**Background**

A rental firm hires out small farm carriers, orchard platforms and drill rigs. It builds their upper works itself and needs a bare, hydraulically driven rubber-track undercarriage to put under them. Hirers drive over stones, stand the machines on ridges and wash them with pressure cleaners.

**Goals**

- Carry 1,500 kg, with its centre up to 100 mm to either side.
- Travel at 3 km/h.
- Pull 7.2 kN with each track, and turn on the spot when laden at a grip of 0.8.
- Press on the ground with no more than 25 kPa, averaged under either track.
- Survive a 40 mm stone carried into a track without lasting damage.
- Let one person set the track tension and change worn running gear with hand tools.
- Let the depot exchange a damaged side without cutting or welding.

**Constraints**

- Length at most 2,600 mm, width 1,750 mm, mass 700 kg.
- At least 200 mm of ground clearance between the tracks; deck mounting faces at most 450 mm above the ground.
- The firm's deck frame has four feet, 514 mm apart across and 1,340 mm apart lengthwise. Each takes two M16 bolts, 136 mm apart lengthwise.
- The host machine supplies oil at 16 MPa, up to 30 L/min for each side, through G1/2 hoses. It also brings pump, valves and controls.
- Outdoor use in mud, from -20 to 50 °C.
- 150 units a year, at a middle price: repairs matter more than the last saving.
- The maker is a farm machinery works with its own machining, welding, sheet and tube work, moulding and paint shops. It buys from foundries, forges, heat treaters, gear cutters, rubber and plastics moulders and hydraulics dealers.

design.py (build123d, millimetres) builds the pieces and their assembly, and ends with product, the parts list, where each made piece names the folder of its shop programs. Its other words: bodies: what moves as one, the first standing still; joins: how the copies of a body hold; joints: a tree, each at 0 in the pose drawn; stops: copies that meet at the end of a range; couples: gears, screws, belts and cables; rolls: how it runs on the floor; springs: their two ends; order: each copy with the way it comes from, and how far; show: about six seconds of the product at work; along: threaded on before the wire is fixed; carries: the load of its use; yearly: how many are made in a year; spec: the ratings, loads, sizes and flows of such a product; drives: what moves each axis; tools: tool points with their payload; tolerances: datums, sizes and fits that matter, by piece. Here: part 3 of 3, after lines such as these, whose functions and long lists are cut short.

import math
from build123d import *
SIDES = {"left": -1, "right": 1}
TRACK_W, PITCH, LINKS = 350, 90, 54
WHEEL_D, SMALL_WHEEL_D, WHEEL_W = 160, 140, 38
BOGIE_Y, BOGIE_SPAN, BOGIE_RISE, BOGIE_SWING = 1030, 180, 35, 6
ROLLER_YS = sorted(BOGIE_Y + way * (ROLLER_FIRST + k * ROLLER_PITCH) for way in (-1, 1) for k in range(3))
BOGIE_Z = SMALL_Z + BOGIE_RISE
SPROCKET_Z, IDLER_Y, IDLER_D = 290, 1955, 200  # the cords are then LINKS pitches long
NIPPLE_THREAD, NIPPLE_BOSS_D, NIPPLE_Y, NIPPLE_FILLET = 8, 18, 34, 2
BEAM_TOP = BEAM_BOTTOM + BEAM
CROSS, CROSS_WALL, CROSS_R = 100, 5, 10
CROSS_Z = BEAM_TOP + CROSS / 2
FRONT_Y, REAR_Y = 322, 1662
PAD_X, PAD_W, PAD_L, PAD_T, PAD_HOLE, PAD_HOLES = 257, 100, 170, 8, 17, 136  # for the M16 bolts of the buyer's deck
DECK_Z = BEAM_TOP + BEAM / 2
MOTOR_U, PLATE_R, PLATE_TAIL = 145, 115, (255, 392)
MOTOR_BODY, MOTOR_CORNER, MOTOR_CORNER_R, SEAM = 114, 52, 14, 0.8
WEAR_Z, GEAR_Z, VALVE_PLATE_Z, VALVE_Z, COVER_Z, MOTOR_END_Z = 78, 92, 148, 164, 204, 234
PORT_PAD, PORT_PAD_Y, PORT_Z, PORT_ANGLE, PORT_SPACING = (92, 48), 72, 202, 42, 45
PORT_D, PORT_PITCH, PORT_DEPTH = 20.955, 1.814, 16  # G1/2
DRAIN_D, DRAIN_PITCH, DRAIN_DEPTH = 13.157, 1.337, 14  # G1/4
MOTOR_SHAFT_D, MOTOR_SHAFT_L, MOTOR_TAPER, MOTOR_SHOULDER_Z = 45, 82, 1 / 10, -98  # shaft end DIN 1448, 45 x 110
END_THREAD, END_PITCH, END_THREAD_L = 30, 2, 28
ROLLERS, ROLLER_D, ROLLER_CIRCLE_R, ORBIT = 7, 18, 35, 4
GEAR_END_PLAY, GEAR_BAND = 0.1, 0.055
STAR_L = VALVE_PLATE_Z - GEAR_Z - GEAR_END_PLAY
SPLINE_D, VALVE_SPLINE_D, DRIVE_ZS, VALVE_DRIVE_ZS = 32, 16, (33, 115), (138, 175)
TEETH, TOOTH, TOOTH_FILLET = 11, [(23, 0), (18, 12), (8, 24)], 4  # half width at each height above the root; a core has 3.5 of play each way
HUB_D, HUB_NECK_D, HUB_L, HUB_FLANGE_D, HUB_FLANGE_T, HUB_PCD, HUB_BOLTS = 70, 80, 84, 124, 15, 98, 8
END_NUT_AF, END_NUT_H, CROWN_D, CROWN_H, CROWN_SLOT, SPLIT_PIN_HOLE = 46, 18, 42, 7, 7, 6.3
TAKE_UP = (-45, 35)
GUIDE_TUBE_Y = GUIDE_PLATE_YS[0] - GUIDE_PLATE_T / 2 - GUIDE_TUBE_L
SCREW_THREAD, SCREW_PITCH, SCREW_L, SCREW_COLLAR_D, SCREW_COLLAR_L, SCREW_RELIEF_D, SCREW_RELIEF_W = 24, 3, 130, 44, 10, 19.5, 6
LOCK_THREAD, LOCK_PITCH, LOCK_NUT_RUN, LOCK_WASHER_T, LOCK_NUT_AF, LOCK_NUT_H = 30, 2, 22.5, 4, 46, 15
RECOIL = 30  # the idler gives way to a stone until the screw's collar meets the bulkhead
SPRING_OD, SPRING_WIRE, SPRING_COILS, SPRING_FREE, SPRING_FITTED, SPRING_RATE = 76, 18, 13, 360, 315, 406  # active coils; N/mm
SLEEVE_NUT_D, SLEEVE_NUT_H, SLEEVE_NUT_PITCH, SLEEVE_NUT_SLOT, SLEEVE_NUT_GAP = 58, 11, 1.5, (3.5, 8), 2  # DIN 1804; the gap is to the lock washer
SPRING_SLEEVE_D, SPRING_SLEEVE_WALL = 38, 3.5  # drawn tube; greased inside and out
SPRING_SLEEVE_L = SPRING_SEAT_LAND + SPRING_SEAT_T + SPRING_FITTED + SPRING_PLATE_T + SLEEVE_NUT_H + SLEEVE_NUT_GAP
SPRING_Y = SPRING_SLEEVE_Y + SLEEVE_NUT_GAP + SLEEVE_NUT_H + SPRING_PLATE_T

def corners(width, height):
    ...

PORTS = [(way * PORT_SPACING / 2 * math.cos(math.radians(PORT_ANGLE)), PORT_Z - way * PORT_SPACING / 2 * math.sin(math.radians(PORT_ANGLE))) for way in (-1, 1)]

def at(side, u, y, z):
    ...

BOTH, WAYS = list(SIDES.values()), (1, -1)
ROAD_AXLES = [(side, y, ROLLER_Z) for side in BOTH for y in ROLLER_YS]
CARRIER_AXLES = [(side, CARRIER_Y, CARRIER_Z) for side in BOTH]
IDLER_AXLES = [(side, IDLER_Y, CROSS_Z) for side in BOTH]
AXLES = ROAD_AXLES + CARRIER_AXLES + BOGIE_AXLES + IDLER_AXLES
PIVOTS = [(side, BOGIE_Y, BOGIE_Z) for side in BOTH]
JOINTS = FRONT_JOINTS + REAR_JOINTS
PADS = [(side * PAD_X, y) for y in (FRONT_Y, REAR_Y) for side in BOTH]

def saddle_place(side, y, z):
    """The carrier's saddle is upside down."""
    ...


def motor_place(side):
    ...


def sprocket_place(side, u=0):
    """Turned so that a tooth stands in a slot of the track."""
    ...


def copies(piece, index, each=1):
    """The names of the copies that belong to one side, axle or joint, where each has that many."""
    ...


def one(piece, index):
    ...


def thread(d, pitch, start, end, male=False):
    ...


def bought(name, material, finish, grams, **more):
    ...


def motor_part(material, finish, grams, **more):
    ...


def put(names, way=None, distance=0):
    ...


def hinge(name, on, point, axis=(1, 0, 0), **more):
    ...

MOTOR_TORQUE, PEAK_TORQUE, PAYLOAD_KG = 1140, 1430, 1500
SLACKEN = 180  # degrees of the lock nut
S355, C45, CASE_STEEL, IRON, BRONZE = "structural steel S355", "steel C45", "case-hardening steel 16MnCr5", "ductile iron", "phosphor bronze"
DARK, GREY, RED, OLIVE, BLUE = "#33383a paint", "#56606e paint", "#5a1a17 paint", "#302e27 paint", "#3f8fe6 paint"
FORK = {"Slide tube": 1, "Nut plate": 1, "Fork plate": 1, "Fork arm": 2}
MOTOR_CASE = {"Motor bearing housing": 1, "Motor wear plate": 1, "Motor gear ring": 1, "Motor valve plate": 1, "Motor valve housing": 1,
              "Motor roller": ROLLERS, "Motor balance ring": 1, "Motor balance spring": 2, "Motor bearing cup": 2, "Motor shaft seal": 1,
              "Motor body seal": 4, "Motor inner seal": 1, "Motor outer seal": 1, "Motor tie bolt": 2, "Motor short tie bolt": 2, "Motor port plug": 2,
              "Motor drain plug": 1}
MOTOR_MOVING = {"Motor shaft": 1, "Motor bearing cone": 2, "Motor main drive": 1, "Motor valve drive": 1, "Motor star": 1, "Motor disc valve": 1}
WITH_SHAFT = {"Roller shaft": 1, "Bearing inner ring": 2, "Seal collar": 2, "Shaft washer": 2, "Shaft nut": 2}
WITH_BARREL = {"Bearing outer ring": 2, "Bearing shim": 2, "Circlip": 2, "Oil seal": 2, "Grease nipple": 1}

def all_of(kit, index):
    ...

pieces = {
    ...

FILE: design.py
    "Circlip": bought("bore circlip DIN 472 47 x 1.75, groove 49.5 x 1.85", "spring steel", "blackened spring steel", 6.5),
    "Oil seal": bought("rotary shaft seal 35 x 50 x 7, type A, nbr", "rubber", "black rubber", 15),
    "Bogie seal": bought("rotary shaft seal 25 x 35 x 5, type A, nbr", "rubber", "black rubber", 5),
    "Grease nipple": bought("grease nipple M8x1, DIN 71412 A, straight", "zinc steel", "zinc steel", 4.4,
                            threads=[thread(NIPPLE_THREAD, 1, [0, 0, -5.5], [0, 0, 0], male=True)]),
    "Bogie bush": bought("wrapped bronze bush 25 x 28 x 25 with grease pockets, ISO 3547", BRONZE, "bronze", 27),
    "Bogie thrust washer": bought("bronze thrust washer 26 x 44 x 1.5, ISO 6525", BRONZE, "bronze", 13),
    "Recoil spring": bought(f"track recoil spring, hot-coiled compression spring DIN 2096, wire {SPRING_WIRE}, outer {SPRING_OD}, {SPRING_COILS} active coils, "
                            f"{SPRING_FREE} mm free, {SPRING_RATE} N/mm, ends closed and ground, shot-peened", "spring steel 54SiCrV6", "black paint", 5200),
    "Sleeve nut, thread lock": bought("slotted round nut DIN 1804 M38 x 1.5", "steel", "zinc steel", 120,
                                      threads=[thread(SPRING_SLEEVE_D, SLEEVE_NUT_PITCH, [0, 0, 0], [0, 0, SLEEVE_NUT_H])]),
    "Key": bought("parallel key DIN6885 A 12 x 8 x 70, steel C45", C45, "bright steel", 51),
    "End nut": bought("castle nut DIN 937 M30 x 2", "steel", "zinc steel", 120,
                      threads=[thread(END_THREAD, END_PITCH, [0, 0, 0], [0, 0, END_NUT_H])]),
    "Split pin": bought("opened split pin ISO1234 6.3 x 63, zinc-plated steel", "mild steel", "zinc steel", 16, set=True),
    "Lock nut": bought("thin hexagon nut ISO 8675 M30 x 2", "steel", "zinc steel", 130,
                       threads=[thread(LOCK_THREAD, LOCK_PITCH, [0, 0, 0], [0, 0, LOCK_NUT_H])]),
    "Lock washer": bought("plain washer ISO 7089, 31 x 56 x 4", "steel", "zinc steel", 54),
    "Spring washer": bought("spring lock washer M12, DIN 127 B, 12.2 x 21.1 x 2.5", "zinc steel", "zinc steel", 4),
    "Flange pin": bought("slotted spring pin ISO 8752 12 x 26, heavy duty", "spring steel", "blackened spring steel", 13),
    "Flange bolt": {"bought": "ISO4017 M12x30", "finish": "blackened steel"}, "Guide bolt": {"bought": "ISO4017 M12x45"},
    "Saddle bolt": {"bought": "ISO4017 M12x130"}, "Sprocket bolt": {"bought": "ISO4017 M12x40 10.9"},
    **{name: {"bought": "ISO7040 M12"} for name in ("Saddle nut", "Guide nut")},
    "Bogie washer": {"bought": "ISO7089 M16"}, "Bogie nut": {"bought": "ISO7040 M16"},

    "Shaft washer": {"bought": "ISO7089 M20"}, "Shaft nut": {"bought": "ISO7040 M20"},
    "Motor screw, thread lock": {"bought": "ISO4762 M14x35", "finish": "blackened steel"}, "Stop screw, thread lock": {"bought": "ISO4762 M10x12"},
    "Motor bearing housing": motor_part("cast iron", BLUE, 7870),
    "Motor valve housing": motor_part("cast iron", BLUE, 4830, threads=[
        *[thread(PORT_D, PORT_PITCH, [x, PORT_PAD_Y, z], [x, PORT_PAD_Y - PORT_DEPTH, z]) for x, z in PORTS],
        thread(DRAIN_D, DRAIN_PITCH, [0, 0, MOTOR_END_Z], [0, 0, MOTOR_END_Z - DRAIN_DEPTH])]),
    "Motor wear plate": motor_part("steel", BLUE, 1310), "Motor gear ring": motor_part("steel", BLUE, 2990),
    "Motor valve plate": motor_part("steel", BLUE, 1370),
    "Motor tie bolt": motor_part("steel", BLUE, 120), "Motor short tie bolt": motor_part("steel", BLUE, 100),
    "Motor port plug": motor_part("steel", "#8fc0f2 paint", 80, threads=[thread(PORT_D, PORT_PITCH, [0, 0, 2 - PORT_DEPTH], [0, 0, 0], male=True)]),
    "Motor drain plug": motor_part("steel", BLUE, 20, threads=[thread(DRAIN_D, DRAIN_PITCH, [0, 0, 2 - DRAIN_DEPTH], [0, 0, 0], male=True)]),
    "Motor shaft": motor_part("hardened steel", "bright steel", 3330,
                              threads=[thread(END_THREAD, END_PITCH, *[[0, 0, MOTOR_SHOULDER_Z - MOTOR_SHAFT_L - z] for z in (END_THREAD_L, 0)], male=True)]),
    **{name: motor_part("hardened steel", "bright steel", grams) for name, grams in (
        ("Motor roller", 112), ("Motor star", 410), ("Motor main drive", 560), ("Motor valve drive", 110), ("Motor disc valve", 430),
        ("Motor balance ring", 175), ("Motor balance spring", 1), ("Motor bearing cone", 310), ("Motor bearing cup", 170))},
    **{f"Motor {name} seal": motor_part("rubber NBR", "black rubber", grams) for name, grams in (("shaft", 22), ("body", 1), ("inner", 0.4), ("outer", 1))},
}

bodies, joints, joins, couples, stops, springs, drives, order, wheels = {"frame": []}, [], [], [], [], [], [], [], []
idle_wheels = {}
TRACKS = ["Left track-1", "Right track-1"]
DOWNWARD, UPWARD, FRONT, REAR = [0, 0, -1], [0, 0, 1], [0, -1, 0], [0, 1, 0]


def shaft_steps(k, barrel, nipple_way):
    """Each ring goes in from its own end: the outer ones home against circlip and shim, the inner ones against the shaft's shoulders."""
    side, shaft = AXLES[k][0], one("Roller shaft", k)
    ends = list(zip(range(2 * k, 2 * k + 2), ([-side * way, 0, 0] for way in WAYS)))
    for e, _ in ends:  # seals are sold oversize, and drawn at their nominal size
        joins.extend([[one("Bearing inner ring", e), shaft, "press"], [one("Bearing outer ring", e), barrel, "press"],
                      [one("Circlip", e), barrel, "snap"], [one("Oil seal", e), barrel, "press"], [one("Seal collar", e), shaft, "press"]])
    return ends, [put([one("Grease nipple", k)], nipple_way, 20),
                  *[put([one(piece, e)], way, 40) for e, way in ends for piece in ("Circlip", "Bearing shim", "Bearing outer ring")],
                  put([shaft], ends[0][1], 180),
                  *[put([one(piece, e)], way, 90) for piece in ("Bearing inner ring", "Oil seal", "Seal collar") for e, way in ends]]


def roller(k, name, on, barrel, nipple_way):
    """A live shaft with its two wheels: its body, joint and steps."""
    side, y, z = AXLES[k]
    rims = copies("Road wheel", k, 2) if k < len(ROAD_AXLES) else copies("Small wheel", k - len(ROAD_AXLES), 2)
    bodies[name] = rims + all_of(WITH_SHAFT, k)
    bodies[on] += all_of(WITH_BARREL, k)
    joints.append(hinge(name, on, at(side, 0, y, z)))
    idle_wheels[name] = WHEEL_D if k < len(ROAD_AXLES) else SMALL_WHEEL_D
    ends, steps = shaft_steps(k, barrel, nipple_way)
    for rim, (e, way) in zip(rims, ends):
        joins.append([rim, one("Roller shaft", k), "press"])
        steps += [put([copy], way, 60) for copy in (rim, one("Shaft washer", e), one("Shaft nut", e))]
    return steps


# The cross beams, welded in a jig
FLANGES = [(one(beam_side, i), one(frame_side, i)) for beam_side, frame_side in (("Beam flange", "Frame flange"), ("Rear beam flange", "Rear frame flange"))
           for i in range(len(SIDES))]
for b, (name, beam_piece) in enumerate((("front", "Front cross beam-1"), ("rear", "Rear cross beam-1"))):
    steps = [put([beam_piece])]
    for i, side in enumerate(BOTH):
        flange, top = FLANGES[2 * b + i][0], one("Pad", 2 * b + i)
        steps += [put([flange], [side, 0, 0], 30), put([top], UPWARD, 30)]
        joins += [[flange, beam_piece, "weld"], [top, beam_piece, "weld"]]
        for gusset, (_, end) in zip(copies("Pad gusset", 2 * b + i, 4), corners(2, 2)):
            steps.append(put([gusset], [0, end, 0], 50))
            joins += [[gusset, beam_piece, "weld"], [gusset, top, "weld"]]
    order.append({"group": f"{name} cross beam", "steps": steps})

for i, (hand, side) in enumerate(SIDES.items()):
    inward, outward, rail, tube, stub = [-side, 0, 0], [side, 0, 0], one("Side beam", i), one("Guide tube", i), one("Front stub", i)
    drive, bogie, slide, screw, lock, orbit = (f"{hand} {name}" for name in ("sprocket", "bogie", "tension slide", "tension screw", "lock nut", "motor orbit"))
    belt, motor_axis, abutment = TRACKS[i], at(side, MOTOR_U, 0, SPROCKET_Z), one("Spring plate", i)

    # The side frame, MAG welded: (piece, the way it comes, what it is welded to). The stub's seams are dressed flush where the gussets cover them.
    guides, gussets, ribs = (copies(piece, i, 2) for piece in ("Guide plate", "Stub gusset", "Motor rib"))
    welds = [(stub, UPWARD, [rail]), *[(gusset, DOWNWARD, [rail, stub]) for gusset in gussets],
             (one("Frame flange", i), inward, [stub]), (one("Stub cap", i), outward, [stub]), (one("Motor plate", i), FRONT, [stub]),
             (ribs[1], FRONT, [stub, one("Motor plate", i), gussets[0]]), (ribs[0], FRONT, [stub, one("Motor plate", i)]),
             *[(guide, UPWARD, [rail]) for guide in guides], (one("Rear frame flange", i), inward, guides),
             (tube, UPWARD, [rail, guides[0]]), (one("Bulkhead", i), FRONT, [tube, rail]),
             (abutment, UPWARD, [rail]),  # the spring plate's beads lie on the sides away from the spring
             (one("Nut tongue", i), FRONT, [abutment]),
             *[(gusset, way, [rail, abutment]) for gusset, way in zip(copies("Spring gusset", i, 2), (inward, outward))],
             *[(cap, way, [rail]) for cap, way in zip(copies("Beam cap", i, 2), (REAR, FRONT))],
             (one("Bogie lug", i), inward, [rail]), (one("Outer bogie lug", i), outward, [rail]),
             *[(lug, DOWNWARD, [rail]) for lug in copies("Guide lug", i, 2)]]
    steps = [put([rail]), *[put([piece], way, 120) for piece, way, _ in welds]]
    joins += [[piece, other, "weld"] for piece, _, others in welds for other in others]

    # Road rollers and the carrier roller
    for k in [*range(i * len(ROLLER_YS), (i + 1) * len(ROLLER_YS)), len(ROAD_AXLES) + i]:
        road = k < len(ROAD_AXLES)
        name = f"{hand} road roller {k % len(ROLLER_YS) + 1}" if road else f"{hand} carrier roller"
        saddle = one("Roller housing", k) if road else one("Carrier housing", i)
        place = saddle_place(*AXLES[k])
        steps += [{"group": name, "steps": [put([saddle]), *roller(k, name, "frame", saddle, list(place.y_axis.direction))]},
                  put([f"@{name}"], DOWNWARD if road else UPWARD, 80), put(copies("Beam sleeve", k, 2), list(place.x_axis.direction), 100),
                  put(copies("Saddle bolt", k, 2), inward, 140), put(copies("Saddle nut", k, 2), outward, 60)]

    # Bogie and track guides
    bushes, seals, thrusts = (copies(piece, i, 2) for piece in ("Bogie bush", "Bogie seal", "Bogie thrust washer"))
    bodies[bogie] = [one("Rocker", i), *bushes, *seals, *thrusts]
    joints.append(hinge(bogie, "frame", at(side, 0, BOGIE_Y, BOGIE_Z), range=[-BOGIE_SWING, BOGIE_SWING], holds_by="load"))
    stops += [{"joint": bogie, "at": way * BOGIE_SWING, "between": [one("Rocker", i), rail]} for way in WAYS]
    joins += [[piece, one("Rocker", i), "press"] for piece in bushes + seals]  # sold oversize, and drawn at their nominal size
    aside = [put([one("Rocker", i)]), *[put([piece], way, 60) for pair in (bushes, seals) for piece, way in zip(pair, (inward, outward))]]
    for n, way in enumerate((FRONT, REAR)):
        aside += roller(len(ROAD_AXLES + CARRIER_AXLES) + 2 * i + n, f"{hand} bogie roller {n + 1}", bogie, one("Rocker", i), way)
    steps += [{"group": bogie, "steps": aside}, put([f"@{bogie}"], DOWNWARD, 160), put(thrusts, DOWNWARD, 60), put([one("Bogie pin", i)], inward, 190),
              put([one("Bogie washer", i)], outward, 60), put([one("Bogie nut", i)], outward, 60), put([one("Grease nipple", len(AXLES) + i)], inward, 50),
              put(copies("Track guide", i, 2), DOWNWARD, 140), put(copies("Guide bolt", i, 4), inward, 120), put(copies("Guide nut", i, 4), outward, 100)]

    # Recoil spring. It is laid in unloaded, on its sleeve; a ram on the fork plate then preloads it while the sleeve's nut is run on.
    recoil, sleeve, seat = f"{hand} recoil", one("Spring sleeve", i), one("Spring seat", i)
    coil, retainer, spring_foot = one("Recoil spring", i), one("Sleeve nut, thread lock", i), list(at(side, 0, SPRING_Y, DECK_Z))
    bodies[recoil] = [sleeve, seat, retainer]
    joints.append({"name": recoil, "type": "slide", "on": "frame", "moves": recoil, "at": spring_foot, "axis": FRONT, "range": [0, RECOIL], "holds_by": "load"})
    stops += [{"joint": recoil, "at": 0, "between": [retainer, abutment]},
              {"joint": recoil, "at": RECOIL, "between": [one("Tension screw", i), one("Bulkhead", i)]}]
    springs.append({"copy": coil, "from": ["frame", spring_foot], "to": [recoil, list(at(side, 0, SPRING_Y + SPRING_FITTED, DECK_Z))]})
    joins.append([seat, sleeve, "weld"])  # MAG, on the side away from the spring
    steps += [{"group": recoil, "steps": [put([sleeve]), put([seat], REAR, 30), put([coil], FRONT, SPRING_SLEEVE_L)]},
              {"put": [f"@{recoil}"], "path": [[0, SPRING_FREE - SPRING_FITTED, 0], [0, 0, 120]]}]

    # Tensioner and idler
    k, arms, nut_block = len(AXLES) - len(IDLER_AXLES) + i, copies("Fork arm", i, 2), one("Nut plate", i)
    stop_screws, shims, screw_axis = copies("Stop screw, thread lock", i, 2), copies("Idler shim", i, 2), at(side, 0, GUIDE_TUBE_Y, DECK_Z)
    bodies[slide] = [*all_of(FORK, i), *stop_screws, *shims, *all_of(WITH_SHAFT, k)]
    bodies[screw], bodies[lock] = [one(piece, i) for piece in ("Tension screw", "Screw thrust washer", "Lock washer")], [one("Lock nut", i)]
    bodies[f"{hand} idler"] = [one("Idler", i), *all_of(WITH_BARREL, k)]
    joints += [hinge(screw, recoil, screw_axis, FRONT, range=[end * 360 / SCREW_PITCH for end in TAKE_UP],
                     holds_by=[one("Lock washer", i), sleeve], after={lock: SLACKEN}),
               {**hinge(lock, screw, screw_axis, FRONT), "type": "screw", "pitch": LOCK_PITCH,
                "range": [0, LOCK_NUT_RUN * 360 / LOCK_PITCH], "comes_out": True},
               {"name": slide, "type": "slide", "on": recoil, "moves": slide, "at": list(at(side, 0, REAR_Y, DECK_Z)), "axis": REAR, "range": list(TAKE_UP)},
               hinge(f"{hand} idler", slide, at(side, 0, IDLER_Y, CROSS_Z))]
    stops += [{"joint": slide, "at": end, "between": [stop, guide]} for end, stop, guide in zip(TAKE_UP, stop_screws, guides)]
    couples += [{"follows": slide, "drive": screw, "ratio": SCREW_PITCH / 360, "between": [nut_block, one("Tension screw", i)]},
                {"follows": f"{hand} idler", "drive": drive, "between": [one("Idler", i), one("Sprocket", i)], "belt": belt}]
    joins += [[one("Fork plate", i), one("Slide tube", i), "weld"], *[[arm, one("Fork plate", i), "weld"] for arm in arms]]
    ends, aside = shaft_steps(k, one("Idler", i), UPWARD)
    steps += [{"group": slide, "steps": [put([one("Slide tube", i)]), put([one("Fork plate", i)], REAR, 30), put(arms, REAR, 30), put([nut_block], outward, 70),
                                         put([one("Tension screw", i)], FRONT, 80), put([one("Screw thrust washer", i)], FRONT, 430)]},
              put([f"@{slide}"], REAR, 1000), put([retainer], FRONT, 70),
              put(stop_screws, outward, 40), put([one("Lock washer", i)], FRONT, 60), put([one("Lock nut", i)], FRONT, 60),
              put([one("Grease nipple", len(AXLES + PIVOTS) + i)], outward, 20),
              {"group": f"{hand} idler", "steps": [put([one("Idler", i)]), *aside, *[put([shim], way, 60) for shim, (_, way) in zip(shims, ends)]]},
              put([f"@{hand} idler"], REAR, 150),
              *[put([one(piece, e)], way, 60) for e, way in ends for piece in ("Shaft washer", "Shaft nut")]]

    # Motor and sprocket. Oil drives the star, which orbits backward six times a turn and turns the shaft through the main drive.
    hub_washers = [one("Spring washer", 4 * len(JOINTS) + HUB_BOLTS * i + n) for n in range(HUB_BOLTS)]
    bodies[drive] = [one(piece, i) for piece in ("Sprocket", "Sprocket hub", "Key", "End washer", "End nut", "Split pin", "Motor shaft")]
    bodies[drive] += copies("Sprocket bolt", i, HUB_BOLTS) + copies("Motor bearing cone", i, 2) + hub_washers
    bodies[orbit] = [one("Motor main drive", i), one("Motor valve drive", i)]
    bodies[f"{hand} motor star"], bodies[f"{hand} disc valve"] = [one("Motor star", i)], [one("Motor disc valve", i)]
    joints += [hinge(drive, "frame", at(side, 0, 0, SPROCKET_Z)), hinge(orbit, "frame", motor_axis), hinge(f"{hand} disc valve", "frame", motor_axis),
               hinge(f"{hand} motor star", orbit, (motor_place(side) * Pos(ORBIT, 0, DRIVE_ZS[1])).position)]
    couples += [{"follows": orbit, "drive": drive, "ratio": 1 - ROLLERS, "between": [one("Motor main drive", i), one("Motor shaft", i)], "unit": True},
                {"follows": f"{hand} motor star", "drive": orbit, "ratio": ROLLERS / (1 - ROLLERS),
                 "between": [one("Motor star", i), one("Motor main drive", i)], "unit": True},
                {"follows": f"{hand} disc valve", "drive": orbit, "ratio": 1 / (1 - ROLLERS),
                 "between": [one("Motor disc valve", i), one("Motor valve drive", i)], "unit": True}]
    drives.append({"joint": drive, "by": [one("Motor bearing housing", i), one("Motor shaft", i)], "rated": MOTOR_TORQUE, "peak": PEAK_TORQUE,
                   "speed": 306, "brake": False})
    wheels.append([drive, one("Sprocket", i)])
    steps += [put(all_of({**MOTOR_CASE, **MOTOR_MOVING}, i), inward, 250), put(copies("Motor screw, thread lock", i, 4), inward, 250),
              put([one("Key", i)], list(sprocket_place(side).x_axis.direction), 15), put([one("Sprocket hub", i)], outward, 120),
              put([one("Sprocket", i)], outward, 120),
              put(hub_washers, outward, 40), put(copies("Sprocket bolt", i, HUB_BOLTS), outward, 60),
              put([one("End washer", i)], outward, 60), put([one("End nut", i)], outward, 60),
              put([one("Split pin", i)], list(sprocket_place(side).x_axis.direction), 70)]
    order.append({"group": f"{hand} side", "steps": steps})

order += [put(["@left side"]), put(["@front cross beam"], UPWARD, 200), put(["@rear cross beam"], UPWARD, 200), put(["@right side"], [1, 0, 0], 400)]
for j, (side, *_) in enumerate(JOINTS):
    order += [put(copies(piece, j, 4), [-side, 0, 0], 40) for piece in ("Spring washer", "Flange bolt")]
    order.append(put(copies("Flange pin", j, 2), [-side, 0, 0], 40))
    joins += [[pin, flange, "press"] for pin in copies("Flange pin", j, 2) for flange in FLANGES[j]]
order += [{"put": [belt], "in_place": "wound"} for belt in TRACKS]


def travel(ahead):
    return {"roll": ahead, **{name: math.degrees(2 * ahead / diameter) for name, diameter in idle_wheels.items()}}


def tension(take_up):
    return {f"{hand} tension screw": take_up * 360 / SCREW_PITCH for hand in SIDES}


def lock_nuts(angle):
    return {f"{hand} lock nut": angle for hand in SIDES}


def give_way(stroke):
    return {f"{hand} recoil": stroke for hand in SIDES}


def ground_to_length(radius, start, length):
    """The two end faces of a piece of the motor's gear set, gauged at that radius."""
    return {"datums": [[radius, 0, start]], "features": [{"at": [radius, 0, start + length], "place": GEAR_BAND}]}


# No electrics, valves or brake: they belong to the host machine, which feeds each motor through ports that are plugged for delivery.
# 27 L/min at 16 MPa give 51 r/min and 1140 N m, which is 3 km/h and a pull of 7.2 kN a track; a laden turn on the spot takes 6.7 kN at a grip of 0.8.
product = {
    "name": "Rubber track undercarriage with two orbital motors",
    "yearly": 150,
    "pieces": pieces,
    "bodies": bodies,
    "joins": joins,
    "joints": joints,
    "stops": stops,
    "springs": springs,
    "couples": couples,
    "drives": drives,
    "rolls": {"along": FRONT, "wheels": wheels},
    "tools": [{"on": one("Pad", k), "at": [x, y, BEAM_TOP + CROSS + PAD_T], "payload_kg": PAYLOAD_KG / len(PADS)} for k, (x, y) in enumerate(PADS)],
    "carries": [{"on": copies("Pad", 0, len(PADS)), "newtons": round(9.8 * PAYLOAD_KG)}],
    "tolerances": {"Motor gear ring": ground_to_length(MOTOR_CORNER, GEAR_Z, STAR_L + GEAR_END_PLAY),
                   "Motor roller": ground_to_length(ROLLER_D / 4, 0, STAR_L),
                   "Motor star": ground_to_length(SPLINE_D / 2 + ORBIT, GEAR_Z + GEAR_END_PLAY / 2, STAR_L)},
    "order": order,
    "show": [{"move": lock_nuts(SLACKEN), "seconds": 0.3}, {"move": tension(TAKE_UP[0]), "seconds": 0.7},
             {"move": tension(0), "seconds": 0.7}, {"move": lock_nuts(0), "seconds": 0.3},
             {"move": give_way(RECOIL), "seconds": 0.2}, {"move": give_way(0), "seconds": 0.2},
             {"move": travel(TEETH * PITCH), "seconds": 2}, {"move": travel(0), "seconds": 2}],
    "spec": {"grams": 632000,
             "size": [2300, 1550, 485], "use": "farm vehicle, outdoor", "celsius": [-20, 50], "rpm": 51,
             "mates": [[copy, "G1/2"] for copy in copies("Motor valve housing", 0, len(SIDES))],
             "loads": [{"joint": f"{hand} sprocket", "newton_metres": MOTOR_TORQUE} for hand in SIDES]},
}
